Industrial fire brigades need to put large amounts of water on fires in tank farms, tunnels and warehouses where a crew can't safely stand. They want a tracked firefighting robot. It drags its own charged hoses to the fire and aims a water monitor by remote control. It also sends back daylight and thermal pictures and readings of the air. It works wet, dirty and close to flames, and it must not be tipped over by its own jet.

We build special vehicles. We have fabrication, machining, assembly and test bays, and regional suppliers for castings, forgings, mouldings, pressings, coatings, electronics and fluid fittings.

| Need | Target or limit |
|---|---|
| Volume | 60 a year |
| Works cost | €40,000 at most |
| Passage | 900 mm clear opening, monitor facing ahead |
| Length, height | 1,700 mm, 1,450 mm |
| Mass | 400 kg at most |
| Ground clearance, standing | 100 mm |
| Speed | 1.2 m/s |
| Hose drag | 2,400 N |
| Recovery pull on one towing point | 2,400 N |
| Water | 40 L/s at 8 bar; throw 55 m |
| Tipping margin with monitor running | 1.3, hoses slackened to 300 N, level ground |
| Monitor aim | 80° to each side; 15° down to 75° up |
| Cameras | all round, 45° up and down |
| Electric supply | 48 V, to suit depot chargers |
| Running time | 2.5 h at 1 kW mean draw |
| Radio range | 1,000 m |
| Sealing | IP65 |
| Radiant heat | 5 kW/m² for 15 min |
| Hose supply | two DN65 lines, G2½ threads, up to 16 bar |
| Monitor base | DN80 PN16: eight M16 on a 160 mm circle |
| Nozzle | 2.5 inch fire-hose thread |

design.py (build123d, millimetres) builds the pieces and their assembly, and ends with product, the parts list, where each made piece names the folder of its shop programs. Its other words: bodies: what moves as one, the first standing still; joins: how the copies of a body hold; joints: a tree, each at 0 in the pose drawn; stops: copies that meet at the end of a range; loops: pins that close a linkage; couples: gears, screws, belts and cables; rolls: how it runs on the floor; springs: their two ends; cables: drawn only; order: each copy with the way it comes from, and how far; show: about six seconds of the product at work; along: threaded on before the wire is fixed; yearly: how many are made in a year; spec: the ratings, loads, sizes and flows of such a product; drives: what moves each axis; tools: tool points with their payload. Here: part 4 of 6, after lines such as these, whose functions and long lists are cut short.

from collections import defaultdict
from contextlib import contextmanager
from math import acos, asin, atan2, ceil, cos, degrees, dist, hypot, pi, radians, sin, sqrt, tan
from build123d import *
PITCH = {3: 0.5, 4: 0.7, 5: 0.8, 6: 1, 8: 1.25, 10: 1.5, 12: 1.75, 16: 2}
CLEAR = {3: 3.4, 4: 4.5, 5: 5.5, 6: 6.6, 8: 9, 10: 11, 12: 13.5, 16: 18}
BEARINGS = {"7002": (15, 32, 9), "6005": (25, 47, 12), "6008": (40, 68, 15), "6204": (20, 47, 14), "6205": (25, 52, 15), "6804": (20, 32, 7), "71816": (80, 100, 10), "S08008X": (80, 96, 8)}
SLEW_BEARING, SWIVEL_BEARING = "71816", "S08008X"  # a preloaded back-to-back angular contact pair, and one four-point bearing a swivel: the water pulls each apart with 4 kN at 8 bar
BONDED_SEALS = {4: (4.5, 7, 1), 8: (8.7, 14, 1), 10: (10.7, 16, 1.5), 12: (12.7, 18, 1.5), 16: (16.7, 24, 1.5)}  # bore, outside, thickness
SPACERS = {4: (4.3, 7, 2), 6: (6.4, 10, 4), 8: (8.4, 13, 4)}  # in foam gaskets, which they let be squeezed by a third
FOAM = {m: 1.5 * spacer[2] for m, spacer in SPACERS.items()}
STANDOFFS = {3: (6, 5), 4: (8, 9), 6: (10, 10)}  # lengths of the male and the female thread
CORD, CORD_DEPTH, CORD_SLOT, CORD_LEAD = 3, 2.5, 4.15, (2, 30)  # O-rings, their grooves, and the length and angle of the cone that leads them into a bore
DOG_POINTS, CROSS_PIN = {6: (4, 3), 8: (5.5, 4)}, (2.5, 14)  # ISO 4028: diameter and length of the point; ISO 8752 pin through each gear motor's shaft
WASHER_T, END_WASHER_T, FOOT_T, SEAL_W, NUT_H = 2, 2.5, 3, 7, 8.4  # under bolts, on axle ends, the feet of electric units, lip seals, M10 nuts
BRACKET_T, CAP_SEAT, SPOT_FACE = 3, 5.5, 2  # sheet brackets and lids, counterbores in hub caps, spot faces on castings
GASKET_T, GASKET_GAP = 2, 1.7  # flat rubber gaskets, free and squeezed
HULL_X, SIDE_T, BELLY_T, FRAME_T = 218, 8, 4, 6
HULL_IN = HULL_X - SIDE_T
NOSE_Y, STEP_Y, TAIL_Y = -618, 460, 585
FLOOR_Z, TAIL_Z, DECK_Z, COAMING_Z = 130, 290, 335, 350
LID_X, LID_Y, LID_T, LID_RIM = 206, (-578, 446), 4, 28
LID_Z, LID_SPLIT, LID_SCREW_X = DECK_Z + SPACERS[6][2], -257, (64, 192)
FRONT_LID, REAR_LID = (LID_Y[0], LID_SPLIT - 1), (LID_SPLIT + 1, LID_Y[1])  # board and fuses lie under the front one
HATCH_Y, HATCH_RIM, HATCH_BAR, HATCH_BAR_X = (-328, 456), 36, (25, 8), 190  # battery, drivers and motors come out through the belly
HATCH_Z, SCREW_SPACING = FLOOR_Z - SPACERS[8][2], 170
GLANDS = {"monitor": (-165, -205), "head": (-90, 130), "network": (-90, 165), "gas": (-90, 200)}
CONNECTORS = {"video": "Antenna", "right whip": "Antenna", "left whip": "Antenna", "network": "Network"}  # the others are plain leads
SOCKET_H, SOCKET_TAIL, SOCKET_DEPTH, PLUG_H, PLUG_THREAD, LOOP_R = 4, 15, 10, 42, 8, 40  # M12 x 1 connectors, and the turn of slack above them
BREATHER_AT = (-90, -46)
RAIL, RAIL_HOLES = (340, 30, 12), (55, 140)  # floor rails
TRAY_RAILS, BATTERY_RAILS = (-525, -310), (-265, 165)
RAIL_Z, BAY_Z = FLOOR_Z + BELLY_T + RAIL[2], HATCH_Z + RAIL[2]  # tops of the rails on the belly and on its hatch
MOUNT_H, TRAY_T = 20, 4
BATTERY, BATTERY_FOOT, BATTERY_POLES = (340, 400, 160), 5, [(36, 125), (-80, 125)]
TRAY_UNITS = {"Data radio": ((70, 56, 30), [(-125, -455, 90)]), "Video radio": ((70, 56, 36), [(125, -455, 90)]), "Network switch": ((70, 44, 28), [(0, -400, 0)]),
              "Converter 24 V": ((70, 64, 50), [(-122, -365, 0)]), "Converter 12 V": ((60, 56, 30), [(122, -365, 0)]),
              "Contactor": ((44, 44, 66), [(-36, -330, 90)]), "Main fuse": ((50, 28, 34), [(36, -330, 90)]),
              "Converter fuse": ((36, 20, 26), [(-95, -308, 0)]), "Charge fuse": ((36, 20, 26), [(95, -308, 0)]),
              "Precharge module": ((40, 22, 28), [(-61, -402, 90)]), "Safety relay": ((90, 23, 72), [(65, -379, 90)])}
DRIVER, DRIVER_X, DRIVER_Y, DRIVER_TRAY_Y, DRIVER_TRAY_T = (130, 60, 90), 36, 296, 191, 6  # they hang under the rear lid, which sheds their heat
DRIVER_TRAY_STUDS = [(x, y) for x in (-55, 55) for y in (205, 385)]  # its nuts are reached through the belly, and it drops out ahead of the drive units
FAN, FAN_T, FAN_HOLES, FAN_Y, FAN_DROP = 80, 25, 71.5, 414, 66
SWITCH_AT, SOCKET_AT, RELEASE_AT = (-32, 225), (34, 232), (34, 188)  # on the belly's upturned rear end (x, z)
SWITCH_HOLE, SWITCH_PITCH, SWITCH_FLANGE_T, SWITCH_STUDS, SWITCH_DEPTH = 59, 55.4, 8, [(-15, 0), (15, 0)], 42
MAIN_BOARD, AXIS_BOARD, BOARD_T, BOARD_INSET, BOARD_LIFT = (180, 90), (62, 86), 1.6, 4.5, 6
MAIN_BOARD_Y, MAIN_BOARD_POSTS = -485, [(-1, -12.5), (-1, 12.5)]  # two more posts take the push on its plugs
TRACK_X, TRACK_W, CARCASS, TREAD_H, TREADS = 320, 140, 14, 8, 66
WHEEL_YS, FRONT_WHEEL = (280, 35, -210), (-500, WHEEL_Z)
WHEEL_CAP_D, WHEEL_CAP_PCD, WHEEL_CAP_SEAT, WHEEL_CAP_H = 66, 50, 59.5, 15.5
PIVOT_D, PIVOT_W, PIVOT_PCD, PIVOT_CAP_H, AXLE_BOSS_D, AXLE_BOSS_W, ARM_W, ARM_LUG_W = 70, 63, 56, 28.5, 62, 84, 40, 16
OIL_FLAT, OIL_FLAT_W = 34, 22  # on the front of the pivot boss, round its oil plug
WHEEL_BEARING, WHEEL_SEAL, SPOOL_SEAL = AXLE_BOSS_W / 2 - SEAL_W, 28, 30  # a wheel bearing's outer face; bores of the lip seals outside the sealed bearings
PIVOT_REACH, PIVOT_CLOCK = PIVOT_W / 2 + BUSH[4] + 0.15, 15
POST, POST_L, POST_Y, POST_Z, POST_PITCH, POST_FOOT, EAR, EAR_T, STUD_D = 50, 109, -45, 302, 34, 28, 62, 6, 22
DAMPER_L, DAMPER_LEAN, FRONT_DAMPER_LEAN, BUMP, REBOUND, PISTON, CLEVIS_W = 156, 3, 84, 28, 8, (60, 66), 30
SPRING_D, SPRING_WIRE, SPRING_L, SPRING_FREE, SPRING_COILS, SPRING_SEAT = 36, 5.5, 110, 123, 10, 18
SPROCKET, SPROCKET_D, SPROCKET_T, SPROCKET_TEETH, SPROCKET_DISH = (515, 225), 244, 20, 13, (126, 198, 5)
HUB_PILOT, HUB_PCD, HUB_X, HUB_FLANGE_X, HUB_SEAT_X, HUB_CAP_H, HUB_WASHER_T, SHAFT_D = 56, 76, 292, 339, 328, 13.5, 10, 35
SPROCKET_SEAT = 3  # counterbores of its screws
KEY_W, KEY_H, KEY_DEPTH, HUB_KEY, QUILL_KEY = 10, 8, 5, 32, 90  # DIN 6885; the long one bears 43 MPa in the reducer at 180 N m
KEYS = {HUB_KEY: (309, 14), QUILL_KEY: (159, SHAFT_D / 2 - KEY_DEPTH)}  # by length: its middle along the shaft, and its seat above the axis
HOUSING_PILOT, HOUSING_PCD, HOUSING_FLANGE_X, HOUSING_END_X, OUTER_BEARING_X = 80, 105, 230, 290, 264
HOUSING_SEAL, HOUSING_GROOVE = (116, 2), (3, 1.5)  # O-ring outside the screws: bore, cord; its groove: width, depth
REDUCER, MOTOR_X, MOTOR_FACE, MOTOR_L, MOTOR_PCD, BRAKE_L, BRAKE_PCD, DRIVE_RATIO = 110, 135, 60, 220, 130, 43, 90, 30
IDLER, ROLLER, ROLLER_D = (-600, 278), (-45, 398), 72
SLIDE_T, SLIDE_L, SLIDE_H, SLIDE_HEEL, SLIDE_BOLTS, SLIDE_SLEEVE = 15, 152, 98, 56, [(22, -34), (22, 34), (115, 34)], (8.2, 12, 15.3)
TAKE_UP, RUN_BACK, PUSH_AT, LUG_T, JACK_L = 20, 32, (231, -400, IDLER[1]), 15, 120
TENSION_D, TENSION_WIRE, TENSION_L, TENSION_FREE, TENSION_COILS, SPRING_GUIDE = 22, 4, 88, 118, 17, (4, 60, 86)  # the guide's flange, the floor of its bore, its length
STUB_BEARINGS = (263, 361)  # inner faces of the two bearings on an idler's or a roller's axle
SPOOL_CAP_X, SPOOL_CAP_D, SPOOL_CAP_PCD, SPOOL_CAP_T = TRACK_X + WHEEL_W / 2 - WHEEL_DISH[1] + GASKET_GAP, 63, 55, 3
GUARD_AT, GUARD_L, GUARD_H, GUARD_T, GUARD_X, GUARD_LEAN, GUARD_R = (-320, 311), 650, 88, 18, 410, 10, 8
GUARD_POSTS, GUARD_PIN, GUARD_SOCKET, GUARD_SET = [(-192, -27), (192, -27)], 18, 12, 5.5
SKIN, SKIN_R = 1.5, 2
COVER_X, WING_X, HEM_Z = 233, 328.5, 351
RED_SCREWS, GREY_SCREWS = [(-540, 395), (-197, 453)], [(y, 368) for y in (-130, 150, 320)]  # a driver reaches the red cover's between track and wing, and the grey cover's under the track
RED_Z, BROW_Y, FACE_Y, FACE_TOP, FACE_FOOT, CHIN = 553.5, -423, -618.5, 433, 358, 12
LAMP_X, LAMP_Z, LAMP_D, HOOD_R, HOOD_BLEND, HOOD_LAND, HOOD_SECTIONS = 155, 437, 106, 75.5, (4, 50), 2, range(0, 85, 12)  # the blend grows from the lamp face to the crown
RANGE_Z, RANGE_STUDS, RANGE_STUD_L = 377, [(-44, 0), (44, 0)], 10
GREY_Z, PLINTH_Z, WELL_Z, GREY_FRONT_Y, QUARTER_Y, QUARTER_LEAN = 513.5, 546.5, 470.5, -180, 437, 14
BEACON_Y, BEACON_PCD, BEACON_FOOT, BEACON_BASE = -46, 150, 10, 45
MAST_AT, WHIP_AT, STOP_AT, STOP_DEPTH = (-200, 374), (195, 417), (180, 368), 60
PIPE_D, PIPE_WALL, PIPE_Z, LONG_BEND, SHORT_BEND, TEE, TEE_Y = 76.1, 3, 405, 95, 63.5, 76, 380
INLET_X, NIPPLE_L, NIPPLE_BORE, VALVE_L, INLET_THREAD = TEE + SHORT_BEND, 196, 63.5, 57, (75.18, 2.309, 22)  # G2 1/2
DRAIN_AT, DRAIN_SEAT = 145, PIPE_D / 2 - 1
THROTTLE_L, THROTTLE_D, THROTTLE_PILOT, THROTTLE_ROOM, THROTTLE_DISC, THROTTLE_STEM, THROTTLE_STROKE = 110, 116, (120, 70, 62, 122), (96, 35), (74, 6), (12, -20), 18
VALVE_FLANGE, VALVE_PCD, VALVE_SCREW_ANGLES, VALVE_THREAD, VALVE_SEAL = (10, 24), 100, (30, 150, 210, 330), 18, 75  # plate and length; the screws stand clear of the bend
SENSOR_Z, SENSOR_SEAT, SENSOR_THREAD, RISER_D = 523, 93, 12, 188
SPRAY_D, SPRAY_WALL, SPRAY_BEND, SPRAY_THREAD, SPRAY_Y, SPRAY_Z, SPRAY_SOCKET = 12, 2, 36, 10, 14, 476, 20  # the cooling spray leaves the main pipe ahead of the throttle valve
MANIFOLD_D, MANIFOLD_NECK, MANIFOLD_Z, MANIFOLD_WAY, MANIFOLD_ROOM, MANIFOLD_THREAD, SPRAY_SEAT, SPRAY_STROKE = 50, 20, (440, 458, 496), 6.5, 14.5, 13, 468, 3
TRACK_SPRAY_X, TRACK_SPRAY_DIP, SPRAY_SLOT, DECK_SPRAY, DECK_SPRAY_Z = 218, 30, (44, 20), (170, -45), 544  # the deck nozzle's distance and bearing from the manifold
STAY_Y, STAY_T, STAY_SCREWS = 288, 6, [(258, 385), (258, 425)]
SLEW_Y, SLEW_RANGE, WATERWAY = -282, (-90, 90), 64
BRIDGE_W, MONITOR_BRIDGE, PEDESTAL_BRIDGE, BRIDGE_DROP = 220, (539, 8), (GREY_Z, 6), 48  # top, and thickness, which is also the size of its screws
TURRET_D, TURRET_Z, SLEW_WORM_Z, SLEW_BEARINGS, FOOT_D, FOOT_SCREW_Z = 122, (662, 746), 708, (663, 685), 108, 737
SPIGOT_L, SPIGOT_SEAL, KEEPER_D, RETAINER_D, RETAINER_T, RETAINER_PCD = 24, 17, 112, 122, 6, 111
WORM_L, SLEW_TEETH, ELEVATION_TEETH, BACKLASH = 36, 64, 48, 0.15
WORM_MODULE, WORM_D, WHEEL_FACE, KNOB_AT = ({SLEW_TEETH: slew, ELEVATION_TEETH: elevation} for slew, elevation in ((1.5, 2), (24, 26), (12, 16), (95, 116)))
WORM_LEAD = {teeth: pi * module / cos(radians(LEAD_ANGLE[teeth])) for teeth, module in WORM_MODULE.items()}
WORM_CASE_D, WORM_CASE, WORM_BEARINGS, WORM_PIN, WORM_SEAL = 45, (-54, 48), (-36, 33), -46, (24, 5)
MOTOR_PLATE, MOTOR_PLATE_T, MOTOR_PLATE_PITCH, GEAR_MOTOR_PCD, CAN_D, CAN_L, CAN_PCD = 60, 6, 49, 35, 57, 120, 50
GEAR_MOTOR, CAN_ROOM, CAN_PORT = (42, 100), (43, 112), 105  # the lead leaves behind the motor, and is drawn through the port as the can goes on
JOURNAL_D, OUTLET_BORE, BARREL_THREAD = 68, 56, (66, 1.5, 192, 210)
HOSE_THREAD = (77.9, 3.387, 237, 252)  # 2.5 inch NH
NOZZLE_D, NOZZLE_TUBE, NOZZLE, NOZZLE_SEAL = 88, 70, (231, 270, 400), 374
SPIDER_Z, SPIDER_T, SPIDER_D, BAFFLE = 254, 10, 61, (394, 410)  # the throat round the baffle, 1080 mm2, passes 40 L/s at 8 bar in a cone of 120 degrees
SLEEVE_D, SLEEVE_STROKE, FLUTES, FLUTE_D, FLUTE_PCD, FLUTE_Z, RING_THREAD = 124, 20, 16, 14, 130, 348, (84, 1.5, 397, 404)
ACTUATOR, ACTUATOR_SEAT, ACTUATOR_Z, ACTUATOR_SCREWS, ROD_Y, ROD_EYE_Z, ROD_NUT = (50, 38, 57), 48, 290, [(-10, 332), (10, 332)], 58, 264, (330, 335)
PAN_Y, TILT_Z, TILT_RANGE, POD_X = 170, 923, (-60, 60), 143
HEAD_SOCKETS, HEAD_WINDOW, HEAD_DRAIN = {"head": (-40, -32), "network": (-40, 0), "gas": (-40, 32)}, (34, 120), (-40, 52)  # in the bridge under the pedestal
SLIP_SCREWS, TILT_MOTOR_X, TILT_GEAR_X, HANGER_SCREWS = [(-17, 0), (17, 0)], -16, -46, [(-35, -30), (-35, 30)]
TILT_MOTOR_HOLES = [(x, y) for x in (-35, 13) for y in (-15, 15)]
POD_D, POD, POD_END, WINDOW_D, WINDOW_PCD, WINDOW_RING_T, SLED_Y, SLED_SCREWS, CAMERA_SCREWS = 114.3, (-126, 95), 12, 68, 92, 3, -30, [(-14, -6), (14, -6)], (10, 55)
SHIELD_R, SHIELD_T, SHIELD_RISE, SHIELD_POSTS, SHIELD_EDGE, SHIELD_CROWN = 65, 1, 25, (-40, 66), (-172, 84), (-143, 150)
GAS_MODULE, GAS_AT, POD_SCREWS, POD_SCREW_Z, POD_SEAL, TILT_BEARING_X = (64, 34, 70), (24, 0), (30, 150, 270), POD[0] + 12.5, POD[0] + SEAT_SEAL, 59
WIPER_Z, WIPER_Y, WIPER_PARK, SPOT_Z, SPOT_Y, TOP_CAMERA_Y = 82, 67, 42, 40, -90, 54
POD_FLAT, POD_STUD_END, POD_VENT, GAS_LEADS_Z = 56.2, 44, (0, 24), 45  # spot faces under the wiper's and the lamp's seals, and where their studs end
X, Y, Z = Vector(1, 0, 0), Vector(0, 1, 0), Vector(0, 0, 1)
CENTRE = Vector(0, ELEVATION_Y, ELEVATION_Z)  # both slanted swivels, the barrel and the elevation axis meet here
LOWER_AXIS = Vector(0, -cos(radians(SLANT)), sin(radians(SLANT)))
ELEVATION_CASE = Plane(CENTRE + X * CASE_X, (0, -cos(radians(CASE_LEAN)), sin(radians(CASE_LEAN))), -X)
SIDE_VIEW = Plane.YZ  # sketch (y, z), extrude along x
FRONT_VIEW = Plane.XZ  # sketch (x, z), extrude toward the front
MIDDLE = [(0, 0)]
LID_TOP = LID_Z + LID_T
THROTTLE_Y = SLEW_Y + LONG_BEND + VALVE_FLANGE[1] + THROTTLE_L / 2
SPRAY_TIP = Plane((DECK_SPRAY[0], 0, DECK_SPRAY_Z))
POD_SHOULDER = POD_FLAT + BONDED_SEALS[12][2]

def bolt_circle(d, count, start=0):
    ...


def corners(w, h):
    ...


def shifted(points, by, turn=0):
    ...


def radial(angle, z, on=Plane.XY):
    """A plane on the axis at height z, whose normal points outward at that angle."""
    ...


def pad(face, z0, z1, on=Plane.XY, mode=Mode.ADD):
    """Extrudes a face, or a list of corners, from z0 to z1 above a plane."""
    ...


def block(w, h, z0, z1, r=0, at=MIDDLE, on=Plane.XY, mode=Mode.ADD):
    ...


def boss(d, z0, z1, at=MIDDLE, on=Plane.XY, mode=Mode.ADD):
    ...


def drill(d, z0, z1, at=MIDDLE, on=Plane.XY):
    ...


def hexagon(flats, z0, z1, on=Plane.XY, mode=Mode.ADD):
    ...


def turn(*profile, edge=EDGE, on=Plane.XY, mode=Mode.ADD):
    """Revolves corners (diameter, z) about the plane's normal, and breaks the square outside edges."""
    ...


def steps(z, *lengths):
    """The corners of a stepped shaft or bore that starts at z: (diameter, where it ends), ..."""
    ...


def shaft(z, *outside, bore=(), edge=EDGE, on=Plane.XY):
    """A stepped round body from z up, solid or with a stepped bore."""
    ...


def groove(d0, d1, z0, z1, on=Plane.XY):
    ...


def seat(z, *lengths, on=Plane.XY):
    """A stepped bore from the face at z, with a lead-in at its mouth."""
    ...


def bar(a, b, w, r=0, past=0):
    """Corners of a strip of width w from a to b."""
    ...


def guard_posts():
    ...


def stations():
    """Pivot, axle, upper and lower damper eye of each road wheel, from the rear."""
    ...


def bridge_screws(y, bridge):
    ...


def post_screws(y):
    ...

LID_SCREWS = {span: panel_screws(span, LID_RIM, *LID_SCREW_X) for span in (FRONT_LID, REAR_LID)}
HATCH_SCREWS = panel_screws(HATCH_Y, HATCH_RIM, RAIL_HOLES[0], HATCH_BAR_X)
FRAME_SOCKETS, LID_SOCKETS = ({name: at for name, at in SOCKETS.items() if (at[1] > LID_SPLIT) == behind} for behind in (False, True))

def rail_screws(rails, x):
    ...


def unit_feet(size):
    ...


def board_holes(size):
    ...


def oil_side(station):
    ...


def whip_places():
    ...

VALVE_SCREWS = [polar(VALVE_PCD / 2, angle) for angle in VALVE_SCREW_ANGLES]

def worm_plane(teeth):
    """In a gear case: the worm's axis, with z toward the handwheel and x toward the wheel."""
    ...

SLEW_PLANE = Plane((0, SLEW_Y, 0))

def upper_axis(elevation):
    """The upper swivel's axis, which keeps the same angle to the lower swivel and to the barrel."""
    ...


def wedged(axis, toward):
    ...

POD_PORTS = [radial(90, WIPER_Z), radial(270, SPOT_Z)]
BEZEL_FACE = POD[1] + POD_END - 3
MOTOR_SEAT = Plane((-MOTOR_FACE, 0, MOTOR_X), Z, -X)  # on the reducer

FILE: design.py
def make_throttle_disc():
    (d, t), (stem, tail), face = THROTTLE_DISC, THROTTLE_STEM, THROTTLE_ROOM[1] - THROTTLE_STROKE
    with BuildPart() as disc:
        shaft(tail, (stem, face - t), (d, face))
    return disc.part


def make_spray_valve():
    with BuildPart() as valve:
        shaft(-10, (16, 6), (30, 40), edge=1)
        hexagon(22, 0, 5)
        drill(10.06, -10, 20)
    return valve.part


def make_spray_plunger():
    with BuildPart() as plunger:
        shaft(SPRAY_SEAT + SPRAY_STROKE - MANIFOLD_Z[2], (10, 20))
    return plunger.part


def make_pressure_sensor():
    with BuildPart() as sensor:
        shaft(-8, (10, 0), (13.5, 32), (9, 42))
        hexagon(14, 0, 7)
    return sensor.part


def make_spray_nozzle(dip=0):
    with BuildPart() as nozzle:
        hexagon(17, -SPRAY_THREAD, 4)
        shaft(4, (14, 14), edge=2)
        seat(-SPRAY_THREAD, (SPRAY_D, 0), (8, 10))
        drill(2.4, 0, 10, on=Plane(Z * 8).rotated((0, -dip, 0)))
    return nozzle.part


def make_hose_coupling():  # DN65 quick coupling
    with BuildPart() as coupling:
        shaft(0, (90, 6), (82, 22), (74, 40), (80, 50), bore=[(INLET_THREAD[0], 18), (WATERWAY - 4, 50)], edge=1)
    return coupling.part


def make_headlight():
    with BuildPart() as lamp:
        turn((0, -34), (70, -34), (96, -14), (LAMP_D, -14), (LAMP_D, 0), (LAMP_D + 6, 0), (LAMP_D + 6, 5, 2), (LAMP_D - 2, 5), (LAMP_D - 2, 1), (LAMP_D - 8, 1), (LAMP_D - 14, -5), (0, -5))
        for at in bolt_circle(54, 4):
            turn((0, -5), (30, -5), (26, 0), (0, 0), edge=0, on=Plane(at))
    return lamp.part


def make_headlight_lens():
    with BuildPart() as lens:
        turn((0, 1), (LAMP_D - 2, 1), (LAMP_D - 2, 5), (60, 8, 100), (0, 8), edge=0)
    return lens.part


def make_range_sensor():
    with BuildPart() as sensor:
        block(106, 36, 0, 6, 5)
        block(70, 18, -24, 0, 2)
        groove(16, 19, 5, 6)
        drill(4.5, 4, 6, [(17, 0)])
        boss(4, -RANGE_STUD_L, 0, RANGE_STUDS)
    return sensor.part


def make_beacon_base():
    with BuildPart() as base:
        shaft(0, (148, 18), edge=2)
        pad([(*p, 10) for p in bolt_circle(144, 8, 22.5)], 0, BEACON_BASE)
        for at in bolt_circle(BEACON_PCD, 4, 45):
            pad(bar((0, 0), at, 20, 9, 10), 0, BEACON_FOOT)
        drill(CLEAR[6], 0, BEACON_FOOT, bolt_circle(BEACON_PCD, 4, 45))
        drill(13, BEACON_FOOT, BEACON_BASE, bolt_circle(BEACON_PCD, 4, 45))
    return base.part


def make_beacon_lens():
    with BuildPart() as lens:
        turn((0, 0), (94, 0), (92, 59, 28), (0, 59))
        for z in (8, 16, 24):
            groove(90, 96, z, z + 2)
    return lens.part


def make_beacon_dome():
    with BuildPart() as dome:
        turn((118, 0), (118, 96, 56), (0, 96), (0, 93), (112, 93, 53), (112, 0), edge=0)
    return dome.part


def make_beacon_cage():
    r, spring = 63.5, 37
    arch = Wire([Edge.make_line((r, 0, 0), (r, 0, spring)), Edge.make_three_point_arc((r, 0, spring), (0, 0, spring + r), (-r, 0, spring)), Edge.make_line((-r, 0, spring), (-r, 0, 0))])
    with BuildPart() as cage:
        boss(16, spring + r - 3, spring + r + 2.5)
        for k, wire in enumerate((3.6, 3.2)):
            add(Solid.sweep(Face(Wire.make_circle(wire / 2, Plane((r, 0, 0)))), arch).rotate(Axis.Z, 45 + 90 * k))
        for z in (24, 46, 70):
            with Locations((0, 0, z)):
                Torus(sqrt(r**2 - max(z - spring, 0)**2), 1.4)
    return cage.part


def make_video_antenna():
    with BuildPart() as antenna:
        shaft(-14, (16, 0), (21, 6), (16, 638), (22, 666), (16, 686), (24, 688))
    return antenna.part


def make_whip_antenna():
    with BuildPart() as whip:
        shaft(-14, (16, 0), (20, 3), (3, 142), (7, 185), (3, 380), (7, 422), (2.5, 665))
    return whip.part


# ======== Bought units of the monitor

def make_gear_motor(d, length, pilot, pcd):
    with BuildPart() as motor:
        shaft(-length, (d, 0), (pilot, 2.5), bore=[(0, -12), (8.06, 2.5)])
        drill(3, -7, 0, bolt_circle(pcd, 4, 45))
    return motor.part


def make_monitor_motor():
    with BuildPart() as motor:
        add(make_gear_motor(*GEAR_MOTOR, 25, GEAR_MOTOR_PCD))
        block(12, 12, -CAN_PORT - 4, -GEAR_MOTOR[1], 2)  # the lead's outlet
    return motor.part


def make_motor_shaft(length, pin):
    with BuildPart() as axle:
        shaft(-12, (8, length))
        drill(CROSS_PIN[0], -5, 5, on=radial(0, pin))
    return axle.part


def make_handwheel():
    with BuildPart() as wheel:
        turn((14.03, -13), (24, -13), (24, 0), (62, 0, 7), (62, 18, 7), (46, 18, 1), (42, 13), (0, 13), (0, 12), (14.03, 12))
        drill(11, 0, 18, bolt_circle(37, 5))
        drill(5, 0, 15, on=radial(0, -7))
    return wheel.part


def make_stub_antenna():
    with BuildPart() as antenna:
        turn((0, -6), (8, -6), (8, 0), (12, 0), (12, 6), (9, 6), (4.5, 72, 2), (0, 72), edge=0)
    return antenna.part

def make_angle_plug():
    with BuildPart() as plug:
        shaft(-7, (12, 0), (15, 16), edge=1)
        shaft(0, (13, 22), (10, 34), on=radial(0, 9), edge=1)
    return plug.part


def make_cable_post():
    with BuildPart() as post:
        shaft(-8, (6, 0), (12, 12), (9, 18), (11, 28), (8, 36), edge=1)
    return post.part


def make_nozzle_actuator():
    w, h, length = ACTUATOR
    with BuildPart() as actuator:
        block(w, h, ACTUATOR_Z, ACTUATOR_Z + length, 2, [(0, ACTUATOR_SEAT + h / 2)])
        drill(CLEAR[4], -ACTUATOR_SEAT - h, -ACTUATOR_SEAT, ACTUATOR_SCREWS, FRONT_VIEW)
        drill(8, -ACTUATOR_SEAT - h, 4 - ACTUATOR_SEAT - h, ACTUATOR_SCREWS, FRONT_VIEW)
        drill(5, ACTUATOR_Z + length - 2, ACTUATOR_Z + length, [(0, ACTUATOR_SEAT + h / 2)])
        seat(ACTUATOR_Z, (6.06, ROD_NUT[0] - SLEEVE_STROKE), (10, ROD_NUT[1]), on=Plane((0, ROD_Y)))
    return actuator.part


def make_actuator_rod():
    with BuildPart() as rod:
        shaft(ROD_EYE_Z, (6, ROD_NUT[0]), (9.9, ROD_NUT[1]), on=Plane((0, ROD_Y)), edge=0)
        shaft(ROD_Y - 4, (13, ROD_Y + 4), on=radial(90, ROD_EYE_Z), edge=1)
        drill(5.1, ROD_Y - 4, ROD_Y + 4, on=radial(90, ROD_EYE_Z))
    return rod.part


# ======== Bought units of the camera head

def make_temperature_probe():
    with BuildPart() as probe:
        turn((0, -12), *steps(-12, (16, 0), (22, 22)), (9, 22), (9, 116, 3), (0, 116))
        hexagon(27, 2, 14)
    return probe.part


def make_gas_module():  # a closed case; its four cells breathe through membranes that face down under a hood
    length, width, height = GAS_MODULE
    with BuildPart() as module:
        block(length, width, 0, height, 3)
        block(length, width + 16, height - 20, height, 3, [(0, -8)])
        boss(12, height - 26, height - 20, [(k * 15 - 22.5, -width / 2 - 8) for k in range(4)])
        boss(12, 0, width / 2 + 8, on=radial(90, GAS_LEADS_Z))
        drill(12, length / 2 - SOCKET_DEPTH, length / 2, on=radial(0, GAS_LEADS_Z))
        block(length + 24, 16, 0, FOOT_T, 4)
        drill(CLEAR[4], 0, FOOT_T, unit_feet(GAS_MODULE))
    return module.part


def make_shield_post():
    with BuildPart() as post:
        shaft(0, (7, SHIELD_RISE), bore=[(0, SHIELD_RISE - STANDOFFS[4][1]), (4, SHIELD_RISE)], edge=0)
    return post.part


def make_tilt_motor():
    with BuildPart() as motor:
        block(58, 40, -33, 0, 3, [(-11, 0)])
        boss(31.5, -92, -40, [(0, -16.5)], SIDE_VIEW)
        boss(13, 0, 1)
        drill(8.06, -12, 1)
        drill(4, -6, 0, TILT_MOTOR_HOLES)
    return motor.part


def make_slip_ring():
    with BuildPart() as ring:
        block(44, 22, 0, 3, 11)
        boss(21, 3, 30)
        drill(8.1, 0, 12)
        drill(CLEAR[3], 0, 3, SLIP_SCREWS)
    return ring.part


def make_slip_ring_rotor():
    with BuildPart() as rotor:
        shaft(-20, (12.45, -10), (14, -7), (8, 12), edge=0)
    return rotor.part


def make_camera(length):
    with BuildPart() as camera:
        block(50, -2 * SLED_Y, 70 - length, 70, 4)
        shaft(70, (52, POD[1] - 4), bore=[(0, POD[1] - 7), (44, POD[1] - 4)])
        drill(4, -SLED_Y - 7, -SLED_Y, [(0, z) for z in CAMERA_SCREWS], FRONT_VIEW)
    return camera.part


def make_window(*steps_up):
    with BuildPart() as pane:
        shaft(-4, (WINDOW_D + 10, 0), *steps_up, edge=0)
    return pane.part


def make_wiper_drive():
    with BuildPart() as drive:
        block(20, 19, WIPER_Z - 10, BEZEL_FACE + 4, 1, [(0, POD_SHOULDER + 9.5)])
        boss(12, POD_STUD_END, POD_SHOULDER, on=POD_PORTS[0])
        drill(5.06, WIPER_Z, BEZEL_FACE + 4, [(0, WIPER_Y)])
    return drive.part


def make_wiper_arm():
    with BuildPart() as wiper:
        shaft(WIPER_Z - BEZEL_FACE, (5, 4.2), (12, 13))
        block(7, 78, 10, 12, 3, [(0, -39)])
        block(3, 56, WINDOW_RING_T, 10, at=[(0, -50)])
    return wiper.part


def make_spot_lamp():
    with BuildPart() as lamp:
        shaft(-20, (64, 42), bore=[(0, 38), (38, 42)], edge=2)
        groove(63, 65, 33, 34)
        shaft(28, (18, -SPOT_Y - POD_SHOULDER), (12, -SPOT_Y - POD_STUD_END), on=radial(90, 0), edge=0)
    return lamp.part


def make_spot_lamp_lens():
    with BuildPart() as lens:
        boss(38, 38, 41)
    return lens.part


def make_top_camera():
    with BuildPart() as camera:
        shaft(-10, (12, 0), (16, 10), (26, 27))
        block(42, 30, 27, 31, 2)
        for x in (-21, 17):
            pad([(-15, 31), (15, 31), (8, 70, 7), (-8, 70, 7)], x, x + 4, SIDE_VIEW)
        block(34, 36, 40, 80, 2, [(0, -8)])
        boss(8, -23, 23, [(0, 58)], SIDE_VIEW)
        groove(10, 14, 24, 26, Plane((0, 0, 62), X, -Y))
    return camera.part


# ======== The plan: where each copy goes, on which body, and in what order

places, bodies, standard = defaultdict(list), {"hull": []}, {}
order, joins, joints, stops, loops, couples, springs, drives = ([] for _ in range(8))
benches, carriers = [order], ["hull"]
HERE, FLIP, SIDEWAYS = Location(), Rot(180, 0, 0), SIDE_VIEW.location
SCREWS = {"Cap screw": "ISO4762", "Button screw": "ISO7380", "Countersunk screw": "ISO10642", "Set screw": "ISO4026", "Bolt": "ISO4017"}


def up(z, turn=0):
    return Pos(0, 0, z) * Rot(0, 0, turn)


def spot(place, *point):
    return tuple(round(v, 3) for v in (place * Pos(*point)).position)


def heading(place, way):
    return tuple(round(v, 6) for v in ((place * Pos(way)).position - place.position).normalized())


def threads(m, z0, z1, at=MIDDLE, on=Plane.XY, male=False, pitch=None):
    return [{"male": male, "d": m, "pitch": pitch or PITCH[m], "from": spot(on.location, *p, z0), "to": spot(on.location, *p, z1)} for p in at]


def new_copy(piece, place, body=None):
    places[piece].append(place)
    bodies[body or carriers[-1]].append(name := f"{piece}-{len(places[piece])}")
    return name


def step(copies, place, way, **more):
    """The copies come in along way, in the frame of place, from as far as way is long."""
    benches[-1].append({"put": copies, **({"from": heading(place, way), "travel": round(way.length)} if way else {}), **more})
    return copies


def put(piece, place=HERE, way=Z * 60, **joined):
    name, = step([new_copy(piece, place)], place, way)
    joins.extend([name, other, how] for how, others in joined.items() for other in ([others] if isinstance(others, str) else others))
    return name


def several(piece, z, at, place=HERE, way=1, travel=20, beyond=()):
    """beyond: the further legs of a way that isn't straight, from the inside outward."""
    placed = [new_copy(piece, place * Pos(x, y, z) * (HERE if way > 0 else FLIP)) for x, y in at]
    if beyond:
        return step(placed, place, None, path=[[travel * v for v in heading(place, Z * way)], *beyond])
    return step(placed, place, Z * way * travel)


def unit(place, way, *parts):
    """The parts of a bought unit: (piece, body) or (piece, body, place within the unit)."""
    return step([new_copy(piece, place * (within or [HERE])[0], body) for piece, body, *within in parts], place, way)


@contextmanager
def group(name, place=HERE, way=None, body=None, **more):
    benches.append([])
    with riding(body or carriers[-1]):
        yield
    done = {"group": name, "steps": benches.pop()}
    benches[-1].append(done)
    step(["@" + name], place, way, **more)


@contextmanager
def riding(body):
    carriers.append(body)
    yield
    carriers.pop()


def joint(name, on, place, way=Z, kind="hinge", **more):
    bodies[name] = []
    joints.append({"name": name, "type": kind, "on": on, "moves": name, "at": spot(place), "axis": heading(place, way), **more})
    return name


def drive(name, motor, rated, peak, speed, **more):
    drives.append({"joint": name, "by": motor, "rated": rated, "peak": peak, "speed": speed, **more})


def screws(kind, m, length, z, at=MIDDLE, place=HERE, way=1, clear=15, lock="thread lock", beyond=()):
    piece = f"{kind} M{m}x{length}" + f", {lock}" * bool(lock)  # the robot shakes; thread lock also seals holes that are tapped through a wall
    standard[piece] = {"bought": f"{SCREWS[kind]} M{m}x{length}", "finish": "blackened steel, zinc flake" if m in (5, 10, 12, 16) else "stainless steel"}
    return several(piece, z, at, place, way, length + clear, beyond)


def sealed_screws(m, length, z, at, place, way=1, clear=15, kind="Cap screw"):
    several(f"Bonded seal M{m}", z, at, place, way, clear)
    screws(kind, m, length, z + way * BONDED_SEALS[m][2], at, place, way, clear)


def tube_screws(d, z, angles, place):
    for angle in angles:
        sealed_screws(4, 10, d / 2, MIDDLE, place * radial(angle, z).location, kind="Button screw")


def dog_screws(m, length, d, z, angles, place):
    """Their points stand in holes of a shaft of diameter d, and their shoulders bear on it."""
    for angle in angles:
        put(f"Dog screw M{m}x{length}, thread lock", place * radial(angle, z).offset(d / 2 - DOG_POINTS[m][1] + length).location, Z * (length + 10))


def cross_pin(hub, z, place):
    put("Cross pin", place * radial(0, z).offset(-CROSS_PIN[1] / 2).location, Z * 30, press=hub)


def wall_screws(m, length, s, at):
    """From inside the hull, through its side."""
    sealed_screws(m, length, s * HULL_IN, at, SIDEWAYS, -s, 70)


def foam_gasket(piece, m, at, place, travel):
    put(piece, place * up((SPACERS[m][2] - FOAM[m]) / 2), Z * travel)
    several(f"Spacer M{m}", 0, at, place)


def radial_screws(kind, m, length, r, z, angles, place):
    for angle in angles:
        screws(kind, m, length, r, place=place * radial(angle, z).location)


def bearing(size, z, place, inner, outer, travel):
    bore, outside, width = BEARINGS[size]
    special = {**{sealed: (f"sealed ball bearing {sealed}-2RS", grams) for sealed, grams in (("6008", 190), ("6204", 106), ("6205", 128))}, "7002": ("angular contact ball bearing 7002", 30),
               SLEW_BEARING: ("angular contact ball bearing 71816 AC", 150), SWIVEL_BEARING: ("sealed thin-section four-point contact ball bearing S08008X", 116)}
    for ring, share in (("inner", 0.3), ("outer", 0.7)):
        standard[f"Bearing {size} {ring}"] = ({"bought": f"{special[size][0]}, {bore} x {outside} x {width}", "material": "bearing steel 100Cr6", "grams": round(share * special[size][1])}
                                              if size in special else {"bought": f"BEARING {size}"})
    return unit(place * up(z), Z * travel, (f"Bearing {size} inner", inner), (f"Bearing {size} outer", outer))


def cord_ring(bore, cord, place):
    standard[piece := f"O-ring {bore:g}"] = {"bought": f"ORING {bore:g}x{cord}", "material": "rubber NBR"}
    step([new_copy(piece, place)], place, None, in_place="opened")  # it is stretched into its groove


def o_ring(bore, z, place):
    cord_ring(bore - 2 * CORD_DEPTH, CORD, place * up(z + CORD_SLOT / 2))


def circuit_board(piece, size, place, travel):
    several("Standoff M3x6", 0, board_holes(size), place)
    put(piece, place * up(BOARD_LIFT), Z * travel)
    screws("Cap screw", 3, 6, BOARD_LIFT + BOARD_T, board_holes(size), place)


def electric_unit(piece, size, place, travel=80):
    put(piece, place, Z * travel)
    screws("Cap screw", 4, 8, FOOT_T, unit_feet(size), place, lock="nylon patch")  # a liquid lock would crack plastic cases


def fit_sockets(sockets, z, t, place=HERE, beyond=()):
    for name, at in sockets.items():
        several(f"{CONNECTORS.get(name, 'Lead')} socket", z, [at], place)
    several("Panel nut M16", z - t, sockets.values(), place, -1, beyond=beyond)


def plug_in(sockets, z, place=HERE):
    for name, at in sockets.items():
        several(f"{CONNECTORS.get(name, 'Lead')} plug", z + SOCKET_H, [at], place)


def outboard(s, at, turn=0):
    """On the left (s = 1) or right side: z runs outward from the robot's middle, x to the rear."""
    return Plane((0, *at), Y, X * s).location * Rot(0, 0, s * turn)


def across(x, at=(0, 0)):
    return SIDEWAYS * Pos(*at, x)


def build_hull():
    belly = put("Belly")
    for y in (*TRAY_RAILS, HATCH_Y[1] - HATCH_RIM / 2):
        put("Floor rail", Pos(0, y, FLOOR_Z + BELLY_T), Z * 400, weld=belly)
    for s in (-1, 1):
        put("Hatch bar", Pos(s * HATCH_BAR_X, 0, FLOOR_Z + BELLY_T), Z * 400, weld=belly)  # these and the rails are welded tight all round
    sides = [put("Hull side", across(s * (HULL_X - SIDE_T / 2) - SIDE_T / 2), Z * s * 30, weld=belly) for s in (-1, 1)]
    tail = put("Tail plate", way=Z * 250, weld=[belly, *sides])
    put("Deck frame", up(DECK_Z - FRAME_T), Z * 250, weld=[belly, tail, *sides])
    for s, side in zip((-1, 1), sides):
        put("Tension lug", Plane((s * PUSH_AT[0], *PUSH_AT[1:]), X * s, Y).location, X * 30, weld=side)


def build_drive(s, hand):
    at = outboard(s, SPROCKET)
    motor = at * MOTOR_SEAT.location
    track, rotor = joint(f"{hand} track", "hull", across(s * TRACK_X, SPROCKET)), joint(f"{hand} rotor", "hull", motor)
    key = lambda length: put(f"Key {KEY_W}x{length}", at * radial(0, KEYS[length][0]).offset(KEYS[length][1]).location, Z * 20)
    with group(f"{hand} drive unit", path=[(-s * 45, 0, 0), (0, -165, 0), (0, 0, -170)]):
        _, slow, fast = unit(at, None, ("Reducer case", "hull"), ("Reducer output", track), ("Reducer input", rotor, MOTOR_SEAT.location))
        drive(track, unit(motor, Z * 50, ("Drive motor", "hull"), ("Drive rotor", rotor)), 180, 300, 600, brake=True)
        screws("Cap screw", 8, 25, 12, bolt_circle(MOTOR_PCD, 4, 45), motor)
        unit(motor * up(MOTOR_L), Z * 40, ("Brake", "hull"), ("Brake hub", rotor))
        screws("Cap screw", 5, 50, MOTOR_L + BRAKE_L, bolt_circle(BRAKE_PCD, 3), motor)
    couples.append({"follows": rotor, "drive": track, "ratio": DRIVE_RATIO, "between": [fast, slow], "unit": True})
    with group(f"{hand} final drive", at, Z * 125, track):
        axle = put("Drive shaft", at)
        for z, travel in ((HULL_IN, -125), (OUTER_BEARING_X, 80)):
            joins.append([bearing("6008", z, at, track, "hull", travel)[0], axle, "press"])
        with riding("hull"):
            housing = put("Bearing housing", at, Z * 130)
            put("Shaft seal 40", at * up(HOUSING_END_X - SEAL_W), press=housing)
            cord_ring(*HOUSING_SEAL, at * up(HULL_X + HOUSING_GROOVE[1] / 2))
        for length in KEYS:
            key(length)
    sealed_screws(8, 35, HOUSING_FLANGE_X, bolt_circle(HOUSING_PCD, 4, 45), at)
    with riding(track):
        with group(f"{hand} sprocket", at, Z * 60):
            put("Sprocket hub", at)
            sprocket = put("Sprocket", at * up(TRACK_X), Z * -50)
            screws("Cap screw", 8, 25, TRACK_X - SPROCKET_T / 2 + SPROCKET_SEAT, bolt_circle(HUB_PCD, 4), at, -1)
        put("Hub washer", at * up(HUB_SEAT_X))
        screws("Cap screw", 12, 35, HUB_SEAT_X + HUB_WASHER_T, place=at)
        put("Hub cap", at * up(HUB_FLANGE_X))
        screws("Cap screw", 5, 16, HUB_FLANGE_X + HUB_CAP_H - CAP_SEAT, bolt_circle(HUB_PCD, 4, 45), at)
    return track, sprocket


def build_station(s, name, k):
    """One arm with its twin wheel and its spring, built on the bench and slid onto pin and stud."""
    pivot, axle, top, eye, _ = stations()[k]
    hub, pin, middle = across(s * TRACK_X, axle), outboard(s, pivot), across(s * TRACK_X, pivot)
    strut = Plane((s * TRACK_X, *top), X * s, (0, eye[0] - top[0], eye[1] - top[1])).location
    a, b = Vector(top) - Vector(pivot), Vector(eye) - Vector(pivot)
    swing = lambda length: round((degrees(acos((a.length**2 + b.length**2 - length**2) / (2 * a.length * b.length))) - a.get_angle(b)) * a.cross(b).normalized().Z, 2)
    ends = sorted([swing(DAMPER_L - BUMP), swing(DAMPER_L + REBOUND)])
    arm = joint(f"{name} arm", "hull", middle, range=ends)
    wheel, damper = joint(f"{name} wheel", arm, hub), joint(f"{name} damper", "hull", strut, X * s)
    rod = joint(f"{name} damper rod", damper, strut, kind="slide", range=[-BUMP, REBOUND])
    loops.append({"between": [rod, arm], "at": spot(strut, 0, 0, DAMPER_L), "axis": (1, 0, 0)})
    put("Pivot pin", pin)
    wall_screws(16, 30, s, [pivot])
    put("Damper stud", outboard(s, top))
    wall_screws(10, 25, s, [top])
    with group(f"{name} suspension", pin, Z * 150, arm):
        casting = put("Trailing arm" if k < len(WHEEL_YS) else "Leading arm", middle)
        for face in (HERE, FLIP):
            put("Pivot bush", middle * face * up(PIVOT_W / 2), press=casting)
        for face in (HERE, FLIP):
            joins.append([bearing("6204", WHEEL_BEARING - BEARINGS["6204"][2], hub * face, wheel, arm, 45)[1], casting, "press"])
            if face is HERE:
                unit(hub, Z * -100, ("Wheel axle", wheel))
        for face in (HERE, FLIP):
            put("Shaft seal 28", hub * face * up(WHEEL_BEARING), Z * 30, press=casting)
        radial_screws("Set screw", 6, 8, OIL_FLAT - 1, 0, [oil_side(k)], middle)
        with group(f"{name} strut", strut, Z * -40, damper):
            pair = unit(strut, None, ("Damper body", damper), ("Damper rod", rod))
            coil = put("Spring", strut * up(SPRING_SEAT), Z * -140)
            put("Preload ring", strut * up(SPRING_SEAT) * FLIP)
        with riding(rod):
            put("Shoulder screw", strut * radial(0, DAMPER_L).offset(CLEVIS_W / 2).location)
            put("Lock nut M8", strut * radial(180, DAMPER_L).offset(CLEVIS_W / 2).location, Z * 20)
        with riding(wheel):
            for face in (hub, hub * FLIP):
                put("Wheel spacer", face)
                disc = put("Road wheel", face)
                screws("Cap screw", 10, 25, WHEEL_CAP_SEAT, place=face)
                put("Wheel cap", face * up(WHEEL_CAP_SEAT))
                screws("Cap screw", 5, 25, WHEEL_CAP_SEAT + WHEEL_CAP_H - CAP_SEAT, bolt_circle(WHEEL_CAP_PCD, 4), face)
    end_screw(pin, TRACK_X + PIVOT_REACH)
    with riding(arm):
        cap = outboard(s, pivot, PIVOT_CLOCK) * up(TRACK_X + PIVOT_W / 2)
        put("Pivot cap", cap)
        screws("Cap screw", 5, 35, PIVOT_CAP_H - CAP_SEAT, bolt_circle(PIVOT_PCD, 6), cap)
    springs.append({"copy": coil, "from": [damper, spot(strut, 0, 0, SPRING_SEAT)], "to": [rod, spot(strut, 0, 0, SPRING_SEAT + SPRING_L)]})
    stops.extend({"joint": arm, "at": end, "between": pair} for end in ends)
    return wheel, disc


def end_screw(axle, z):
    put("End washer", axle * up(z), Z * 30)
    screws("Cap screw", 10, 20, z + END_WASHER_T, place=axle)


def build_spool(name, piece, s, centre, on="hull"):
    at, spool_joint = outboard(s, centre), joint(name, on, across(s * TRACK_X, centre))
    with group(name, at, Z * 130, spool_joint):
        wheel = put(piece, at)
        for size, z, travel in zip(("6205", "6204"), STUB_BEARINGS, (-40, 40)):
            joins.append([bearing(size, z, at, on, spool_joint, travel)[1], wheel, "press"])
        put("Shaft seal 30", at * up(STUB_BEARINGS[0] - SEAL_W), Z * -30, press=wheel)
    with riding(on):
        end_screw(at, STUB_BEARINGS[1] + BEARINGS["6204"][2])
    with riding(spool_joint):
        put("Spool gasket", at * up(SPOOL_CAP_X - (GASKET_T + GASKET_GAP) / 2), Z * 30)
        put("Spool cap", at, Z * 30)
        screws("Cap screw", 3, 12, SPOOL_CAP_X + SPOOL_CAP_T, bolt_circle(SPOOL_CAP_PCD, 4), at)
    return spool_joint, wheel


def build_tensioner(s, hand):
    push = Plane((s * PUSH_AT[0], 0, PUSH_AT[2]), X, Y).location
    heel, bolts = IDLER[0] + SLIDE_HEEL, shifted(SLIDE_BOLTS, IDLER)
    front, back = heel + SPRING_GUIDE[0], heel + SPRING_GUIDE[0] + TENSION_L
    put("Nut M10", push * up(PUSH_AT[1] + LUG_T), Z * 20)
    jack, = screws("Bolt", 10, JACK_L, heel + SPRING_GUIDE[1] + JACK_L, place=push, lock=None)
    for k in (1, 0):
        put("Nut M10", push * up(back + WASHER_T + k * NUT_H), Z * -70)
    put("Washer M10", push * up(back), Z * -50)
    coil = put("Idler spring", push * up(front), Z * -50)
    slide = joint(f"{hand} tensioner", "hull", across(s * (HULL_X + SLIDE_T / 2), bolts[1]), -X, "slide", range=[0, TAKE_UP])
    with group(f"{hand} tensioner", push, Z * -100, slide):
        plate = put("Idler slide", across(s * (HULL_X + SLIDE_T / 2) - SLIDE_T / 2, IDLER))
        put("Idler axle", outboard(s, IDLER), weld=plate)
        guide = put("Spring guide", push * up(heel), weld=plate)
    sleeves = several("Slide sleeve", s * HULL_X, bolts, SIDEWAYS, s)
    several("Washer M8", s * (HULL_X + SLIDE_SLEEVE[2]), bolts, SIDEWAYS, s)
    screws("Bolt", 8, 25, s * (HULL_X + SLIDE_SLEEVE[2] + WASHER_T), bolts, SIDEWAYS, s)
    springs.append({"copy": coil, "from": [slide, spot(push, 0, 0, front)], "to": ["hull", spot(push, 0, 0, back)]})
    stops.extend([{"joint": slide, "at": 0, "between": [guide, jack]}, {"joint": slide, "at": TAKE_UP, "between": [plate, sleeves[0]]}])
    return slide


def build_running_gear(s, hand):
    track, sprocket = build_drive(s, hand)
    tensioner = build_tensioner(s, hand)
    for y in WHEEL_YS:
        put("Spring post", outboard(s, (y + POST_Y, POST_Z)) * up(HULL_X))
        wall_screws(10, 25, s, post_screws(y))
    wheels = [build_station(s, f"{hand} {which}", k) for k, which in enumerate(("rear", "third", "second", "front"))]
    for y in WHEEL_YS:
        face = outboard(s, (y + POST_Y, POST_Z)) * up(HULL_X + POST_L + EAR_T / 2)
        put("Double ear plate" if y == WHEEL_YS[-1] else "Ear plate", face, Z * 70)
        screws("Cap screw", 6, 16, EAR_T / 2, corners(POST_PITCH, POST_PITCH), face)
    screws("Button screw", 6, 10, s * (HULL_X + POST_L + EAR_T), [top for _, _, top, *_ in stations()], SIDEWAYS, s)
    wall_screws(10, 25, s, guard_posts())  # tightened in tapped holes, they stand as studs
    return s, hand, track, sprocket, wheels + [build_spool(f"{hand} idler", "Idler", s, IDLER, tensioner)]


def build_track(s, hand, track, sprocket, wheels):
    roller = build_spool(f"{hand} top roller", "Top roller", s, ROLLER)
    belt, = step([new_copy("Track", across(s * TRACK_X))], HERE, None, in_place="wound")  # the endless track is hung on the sprocket, laid round the wheels, and lifted over the idler while that is run back
    couples.extend({"follows": wheel, "drive": track, "between": [rim, sprocket], "belt": belt} for wheel, rim in [*wheels, roller])
    several("Guard post", 0, guard_posts(), SIDEWAYS, s, GUARD_X - HULL_X)
    guard = outboard(s, GUARD_AT, GUARD_LEAN + 90 * (1 - s)) * up(GUARD_X - GUARD_T)
    put("Side guard", guard)
    for x, y in GUARD_POSTS:
        radial_screws("Set screw", 6, 8, (GUARD_PIN - 0.1) / 2 + 8, GUARD_SET, [270], guard * Pos(x, y))


TRAY_Z = RAIL_Z + MOUNT_H + TRAY_T
MAIN_BOARD_SEAT, DRIVER_SEAT = Pos(0, MAIN_BOARD_Y, TRAY_Z), up(LID_Z) * Rot(0, 180, 0)
TAIL = Plane((0, TAIL_Y, 0), X, Y).location


def build_electrics():
    switch, *sockets = (TAIL * Pos(x, -z) for x, z in (SWITCH_AT, SOCKET_AT, RELEASE_AT))
    put("Main switch", switch)
    screws("Cap screw", 4, 12, SWITCH_FLANGE_T, corners(SWITCH_PITCH, SWITCH_PITCH), switch)
    for piece, socket in zip(("Charge socket", "Release socket"), sockets):
        put(piece, socket)
        several("Panel nut M22", -BELLY_T, MIDDLE, socket, -1, 220)
    fit_sockets(FRAME_SOCKETS, DECK_Z, FRAME_T, beyond=[(0, 150, 0), (0, 0, 250)])
    several("Rubber mount", RAIL_Z, rail_screws(TRAY_RAILS, RAIL_HOLES[1]))
    with group("electronics", way=Z * 380):
        put("Electronics tray", up(TRAY_Z - TRAY_T))
        circuit_board("Main board", MAIN_BOARD, MAIN_BOARD_SEAT, 40)
        for piece, (size, copies) in TRAY_UNITS.items():
            for x, y, angle in copies:
                electric_unit(piece, size, Pos(x, y) * up(TRAY_Z, angle))
    screws("Cap screw", 8, 12, TRAY_Z, rail_screws(TRAY_RAILS, RAIL_HOLES[1]))
    foam_gasket("Lid gasket", 6, sum(LID_SCREWS.values(), []), up(DECK_Z), 200)
    with group("deck lid", way=Z * 200):
        deck = put("Deck lid", up(LID_Z))
        joins.extend([pin, deck, "press"] for pin in step([new_copy("Clinch stud M6x20", Pos(*at, LID_TOP) * FLIP) for at in DRIVER_TRAY_STUDS], HERE, Z * 30))  # set in sealant
        for fitting, at in (("Gland M16", GLANDS.values()), ("Breather", [BREATHER_AT])):
            several(fitting, LID_TOP, at)
            several("Panel nut M16", LID_Z, at, way=-1)
        fit_sockets(LID_SOCKETS, LID_TOP, LID_T)
    screws("Cap screw", 6, 16, LID_TOP, LID_SCREWS[REAR_LID])


def close_service_lid():
    step([new_copy("Service lid", up(LID_Z))], HERE, None, path=[(0, 0, 14), (0, -380, 0)])
    screws("Cap screw", 6, 16, LID_TOP, LID_SCREWS[FRONT_LID])
    plug_in(FRAME_SOCKETS, DECK_Z)  # the red cover stands ahead of the robot on its long leads


def build_drivers():
    with group("drivers", DRIVER_SEAT, Z * 220):
        put("Driver tray", DRIVER_SEAT)
        fan = DRIVER_SEAT * Plane((0, FAN_Y - DRIVER_TRAY_T, FAN_DROP), X, -Y).location
        put("Fan", fan)
        screws("Cap screw", 4, 30, FAN_T, corners(FAN_HOLES, FAN_HOLES), fan, lock="nylon patch")
        for s in (-1, 1):
            electric_unit("Motor driver", DRIVER, DRIVER_SEAT * Pos(s * DRIVER_X, DRIVER_Y) * up(DRIVER_TRAY_T, 90))
    several("Lock nut M6", LID_Z - DRIVER_TRAY_T, DRIVER_TRAY_STUDS, way=-1)


def build_power_pack():
    """With the robot on stands, the drivers go in and are wired through the open belly. Then the battery goes in on the hatch; its poles are reached from the service opening."""
    build_drivers()
    with group("power pack", way=Z * -200):
        hatch = put("Belly hatch", up(HATCH_Z))
        for y in BATTERY_RAILS:
            put("Floor rail", Pos(0, y, HATCH_Z), weld=hatch)
        foam_gasket("Hatch gasket", 8, HATCH_SCREWS, up(HATCH_Z), 30)
        put("Battery", up(BAY_Z), Z * 130)
        screws("Cap screw", 8, 16, BAY_Z + BATTERY_FOOT, rail_screws(BATTERY_RAILS, RAIL_HOLES[1]))
    screws("Button screw", 8, 20, HATCH_Z - BELLY_T, HATCH_SCREWS, way=-1)


def build_spray(pipe):
    """A flat fan plays on the crest of each track and runs down it both ways; a cone from the deck rains on monitor, leads, camera head and covers."""
    manifold, seat_at = put("Spray manifold", MANIFOLD, weld=pipe), MANIFOLD * up(MANIFOLD_Z[2])
    deck, tracks = MANIFOLD * up(0, DECK_SPRAY[1]), [MANIFOLD * radial(angle, SPRAY_Z).location for angle in (180, 0)]
    put("Spray pipe", deck, X * 30, weld=manifold)
    for branch in tracks:
        put("Track spray pipe", branch, Z * 30, weld=manifold)
    put("Spray nozzle", deck * SPRAY_TIP.location, Z * 20)
    for branch in tracks:
        put("Track nozzle", branch * up(TRACK_SPRAY_X), Z * 20)
    valve = unit(seat_at, Z * 40, ("Spray valve", "hull"), ("Spray plunger", joint("spray", "hull", seat_at, -Z, "slide", range=[0, SPRAY_STROKE])))
    drive("spray", valve, 30, 60, 100)
    stops.extend([{"joint": "spray", "at": 0, "between": valve}, {"joint": "spray", "at": SPRAY_STROKE, "between": [manifold, valve[1]]}])


def flange_screws(face):
    for at in VALVE_SCREWS:
        screws("Cap screw", 8, 25, VALVE_FLANGE[0], [at], face, clear=2, beyond=[(5 * spot(face, *at)[0], 0, 0)])


def build_pipework():
    rearward = lambda x, y=0: Plane((x, y, PIPE_Z), X, Y).location
    outlet, inlet = (THROTTLE * face * up(THROTTLE_L / 2) for face in (HERE, FLIP))
    with group("pipework", way=Z * 200):
        pipe = put("Main pipe", rearward(0))
        put("Pipe stay", way=Z * -120, weld=pipe)
        put("Valve flange", inlet, Z * -30, weld=pipe)
        tee = put("Pipe tee", Pos(0, TEE_Y, PIPE_Z), Y * 30, weld=pipe)
        for s in (-1, 1):
            bend = put("Short bend", Plane((s * TEE, TEE_Y + SHORT_BEND, PIPE_Z), -Y, Z * s).location, Y * 30, weld=tee)
            put("Inlet nipple", rearward(s * INLET_X, TEE_Y + SHORT_BEND), weld=bend)
        build_spray(pipe)
        with group("throttle valve", THROTTLE, Z * 30):
            valve = unit(THROTTLE, None, ("Throttle valve", "hull"), ("Throttle disc", joint("valve", "hull", THROTTLE, kind="slide", range=[0, THROTTLE_STROKE])))
            for face in (inlet, outlet):
                cord_ring(VALVE_SEAL, CORD, face * up(-CORD_DEPTH / 2))
        flange_screws(inlet)
        with group("riser", THROTTLE, Z * 30):
            bend = put("Long bend", Plane((0, SLEW_Y + LONG_BEND, PIPE_Z + LONG_BEND), -Y, X).location)
            put("Valve flange", outlet, Z * -30, weld=bend)
            put("Riser flange", SLEW_PLANE.location, weld=bend)
            put("Pressure sensor", SENSOR, Z * 20)
        flange_screws(outlet)
    drive("valve", valve, 600, 600, 4)
    stops.extend({"joint": "valve", "at": end, "between": valve} for end in (0, THROTTLE_STROKE))
    plug_in(LID_SOCKETS, LID_TOP)
    with group("monitor bridge", way=Z * 100):
        member = put("Monitor bridge", Pos(0, SLEW_Y))
        for angle in (0, 90):
            put("Corner block", Pos(0, SLEW_Y) * up(MONITOR_BRIDGE[0], angle), weld=member)
    with group("pedestal bridge", way=Z * 100):
        put("Pedestal bridge", MAST)
        fit_sockets(HEAD_SOCKETS, *PEDESTAL_BRIDGE, MAST)
    for s in (-1, 1):
        screws("Cap screw", 8, 16, s * HULL_X, bridge_screws(SLEW_Y, MONITOR_BRIDGE), SIDEWAYS, s)
        screws("Cap screw", 6, 16, s * HULL_X, STAY_SCREWS + bridge_screws(PAN_Y, PEDESTAL_BRIDGE), SIDEWAYS, s)
        several("Standoff M6x15", s * HULL_X, RED_SCREWS + GREY_SCREWS, SIDEWAYS, s)
    build_grey_cover()
    for s, fitting in ((-1, "Screw plug"), (1, "Drain cock")):  # the cock empties the pipes behind the check valves against frost
        put(fitting, rearward(s * INLET_X, TEE_Y + SHORT_BEND) * radial(90, DRAIN_AT).location * up(DRAIN_SEAT, -90), Z * 15)
        put("Check valve", rearward(s * INLET_X, INLET_Y))
        put("Hose coupling", rearward(s * INLET_X, INLET_Y + VALVE_L))


INLET_Y = TEE_Y + SHORT_BEND + NIPPLE_L - INLET_THREAD[2]
THROTTLE, MANIFOLD = Plane((0, THROTTLE_Y, PIPE_Z), X, -Y).location, Pos(0, SPRAY_Y)
SENSOR = radial(0, SENSOR_Z, SLEW_PLANE).location * up(SENSOR_SEAT, 30)
BEACON = Pos(0, BEACON_Y, PLINTH_Z + SKIN)

FACE = FRONT_VIEW.offset(SKIN - FACE_Y).location


def cover_screws(at):
    for s in (-1, 1):
        screws("Button screw", 6, 10, s * (COVER_X + SKIN), at, SIDEWAYS, s)


def build_grey_cover():
    with group("grey cover", way=Z * 250):
        deck = put("Grey deck")
        sides = [put("Left grey side", way=X * 60, weld=deck), put("Right grey side", way=X * -60, weld=deck)]
        put("Grey tail", way=Z * 200, weld=[deck, *sides])
        joins.extend([nut, deck, "press"] for nut in several("Clinch nut M6", -SKIN, bolt_circle(BEACON_PCD, 4, 45), BEACON, -1))
        base, *fitted = unit(BEACON, Z * 30, ("Beacon base", "hull"), *[(piece, "hull", up(BEACON_BASE)) for piece in ("Beacon lens", "Beacon dome", "Beacon cage")])
        joins.extend([part, base, "glue"] for part in fitted)  # the beacon comes as one unit, fastened and sealed by its maker
        screws("Cap screw", 6, 16, BEACON_FOOT, bolt_circle(BEACON_PCD, 4, 45), BEACON)
        for piece, at in (("Video antenna", [MAST_AT]), ("Whip antenna", whip_places())):
            several(piece, WELL_Z + SKIN, at, travel=60)
            several("Panel nut M16", WELL_Z, at, way=-1, travel=60)
        stop = Pos(*STOP_AT, WELL_Z + SKIN)
        unit(stop, Z * 60, ("Stop body", "hull"), ("Stop button", "hull"))  # the button's 5 mm stroke is left out
        put("Stop ring", stop * up(2 - SKIN), Z * -60)
        put("Stop contacts", stop, Z * -60)  # the can latches onto the body's end over a seal; the latch is left out
    cover_screws(GREY_SCREWS)


def build_red_cover():
    with group("red cover", way=Y * -780):
        cover = put("Red cover")
        for x in (-LAMP_X, LAMP_X):
            put("Lamp hood", Plane((x, FACE_Y, LAMP_Z), X, -Y).location, Y * 60, weld=cover)
        facets = [put("Left facet", way=(X - Y) * 30, weld=cover), put("Right facet", way=(X + Y) * -30, weld=cover)]
        put("Lamp face", way=Y * -40, weld=[cover, *facets, "Lamp hood-1", "Lamp hood-2"])
        for s in (-1, 1):
            put("Red skirt", across(s * (COVER_X + SKIN / 2)), Y * -220, weld=[cover, "Lamp face-1"])
        for x in (-LAMP_X, LAMP_X):
            unit(FACE * Pos(x, LAMP_Z), Z * 50, ("Headlight", "hull"), ("Headlight lens", "hull"))
            put("Headlight nut", FACE * Pos(x, LAMP_Z, -SKIN) * FLIP, Z * 40)
        put("Range sensor", FACE * Pos(0, RANGE_Z))
        several("Lock nut M4", -SKIN, RANGE_STUDS, FACE * Pos(0, RANGE_Z), -1)
    cover_screws(RED_SCREWS)


UPPER_AXIS = upper_axis(0)
TURRET, SLEW_CASE = SLEW_PLANE.location, SLEW_PLANE.offset(SLEW_WORM_Z).location
SEGMENT, BARREL, JET = wedged(-LOWER_AXIS, -UPPER_AXIS).location, wedged(-Y, UPPER_AXIS).location, Plane(CENTRE, X, -Y).location
SLEW_WORM, ELEVATION_WORM = SLEW_CASE * worm_plane(SLEW_TEETH).location, ELEVATION_CASE.location * worm_plane(ELEVATION_TEETH).location
MOTOR_BACK = WORM_CASE[0] - GASKET_GAP - MOTOR_PLATE_T


def seat_worm_bearing(axis, at):
    """The far bearing goes in ahead of the wheel."""
    worm = joint(f"{axis} worm", "slew", at)
    return worm, bearing("7002", WORM_BEARINGS[1], at, worm, "slew", -110)[0]


def build_worm_drive(axis, case, at, piece, teeth, port, worm, far_ring):
    """The worm screws in through the wheel's throat; the motor follows, and its cross pin enters the worm's slot."""
    motor, name, bulge = at * up(MOTOR_BACK), f"{axis.title()} motor", (GASKET_T - GASKET_GAP) / 2
    with group(f"{axis} worm shaft", at, Z * -190, worm, lead=round(WORM_LEAD[teeth], 4), at=spot(at)):
        thread = put(piece, at)
        joins.extend([ring, thread, "press"] for ring in (bearing("7002", WORM_BEARINGS[0], at, worm, "slew", -40)[0], far_ring))
    put("Worm sleeve", at, Z * -30)
    put("Motor gasket", motor * up(MOTOR_PLATE_T - bulge), Z * -30)
    with group(f"{axis} motor", at, Z * -30):
        put("Motor plate", motor)
        pair = unit(motor, Z * -40, (name, "slew"), (f"{name} shaft", worm))
        put("Can gasket", motor * up(bulge - GASKET_T), Z * -130)
        put("Motor can", motor * up(-GASKET_GAP, port), Z * -130)
        screws("Countersunk screw", 3, 12, MOTOR_PLATE_T, bolt_circle(GEAR_MOTOR_PCD, 4, 45) + bolt_circle(CAN_PCD, 4), motor)
        with riding(worm):
            cross_pin(pair[1], WORM_PIN, at)
    screws("Cap screw", 4, 14, 0, corners(MOTOR_PLATE_PITCH, MOTOR_PLATE_PITCH), motor, -1)
    put("Shaft seal 15", at * up(WORM_CASE[1] - WORM_SEAL[1]), Z * 90, press=case)
    with riding(worm):
        put("Handwheel", at * up(KNOB_AT[teeth]), Z * 35)
        radial_screws("Set screw", 5, 6, 11.5, KNOB_AT[teeth] - 7, [0], at)
    return pair, thread


def dress_spigot(spigot, z, place, inner, outer):
    bore, _, width = BEARINGS[SWIVEL_BEARING]
    bearing(SWIVEL_BEARING, z, place, inner, outer, 40)
    put("Circlip 80", place * up(z + width), Z * 30, snap=spigot)
    o_ring(bore, z + SPIGOT_SEAL, place)


def build_nozzle():
    put("Outlet gasket", JET * up(BARREL_THREAD[3]))
    put("Outlet", JET)
    with group("nozzle", JET, Z * 40):
        put("Nozzle body", JET)
        o_ring(NOZZLE_TUBE, NOZZLE_SEAL, JET)
        with group("stem", JET, Z * -170):
            put("Spider", JET * up(SPIDER_Z))
            put("Baffle stem", JET)
            screws("Cap screw", 6, 20, SPIDER_Z, place=JET, way=-1)
        put("Nozzle gasket", JET * up(HOSE_THREAD[3]), Z * -40)
        put("Baffle", JET)
        screws("Button screw", 6, 16, BAFFLE[1], place=JET)
        put("Rod post", JET * radial(90, ROD_EYE_Z).location)
        with riding(joint("nozzle", "barrel", JET, kind="slide", range=[0, SLEEVE_STROKE])):
            put("Pattern sleeve", JET, Z * 150)
            put("Fog ring", JET)
            pair = unit(JET, Y * 30, ("Nozzle actuator", "nozzle"), ("Actuator rod", "barrel"))
            screws("Cap screw", 4, 40, 4 - ACTUATOR_SEAT - ACTUATOR[1], ACTUATOR_SCREWS, JET * FRONT_VIEW.location, -1)
        radial_screws("Cap screw", 5, 25, ROD_Y + 4, ROD_EYE_Z, [90], JET)
    drive("nozzle", pair, 200, 400, 5)
    stops.extend({"joint": "nozzle", "at": end, "between": pair} for end in (0, SLEEVE_STROKE))
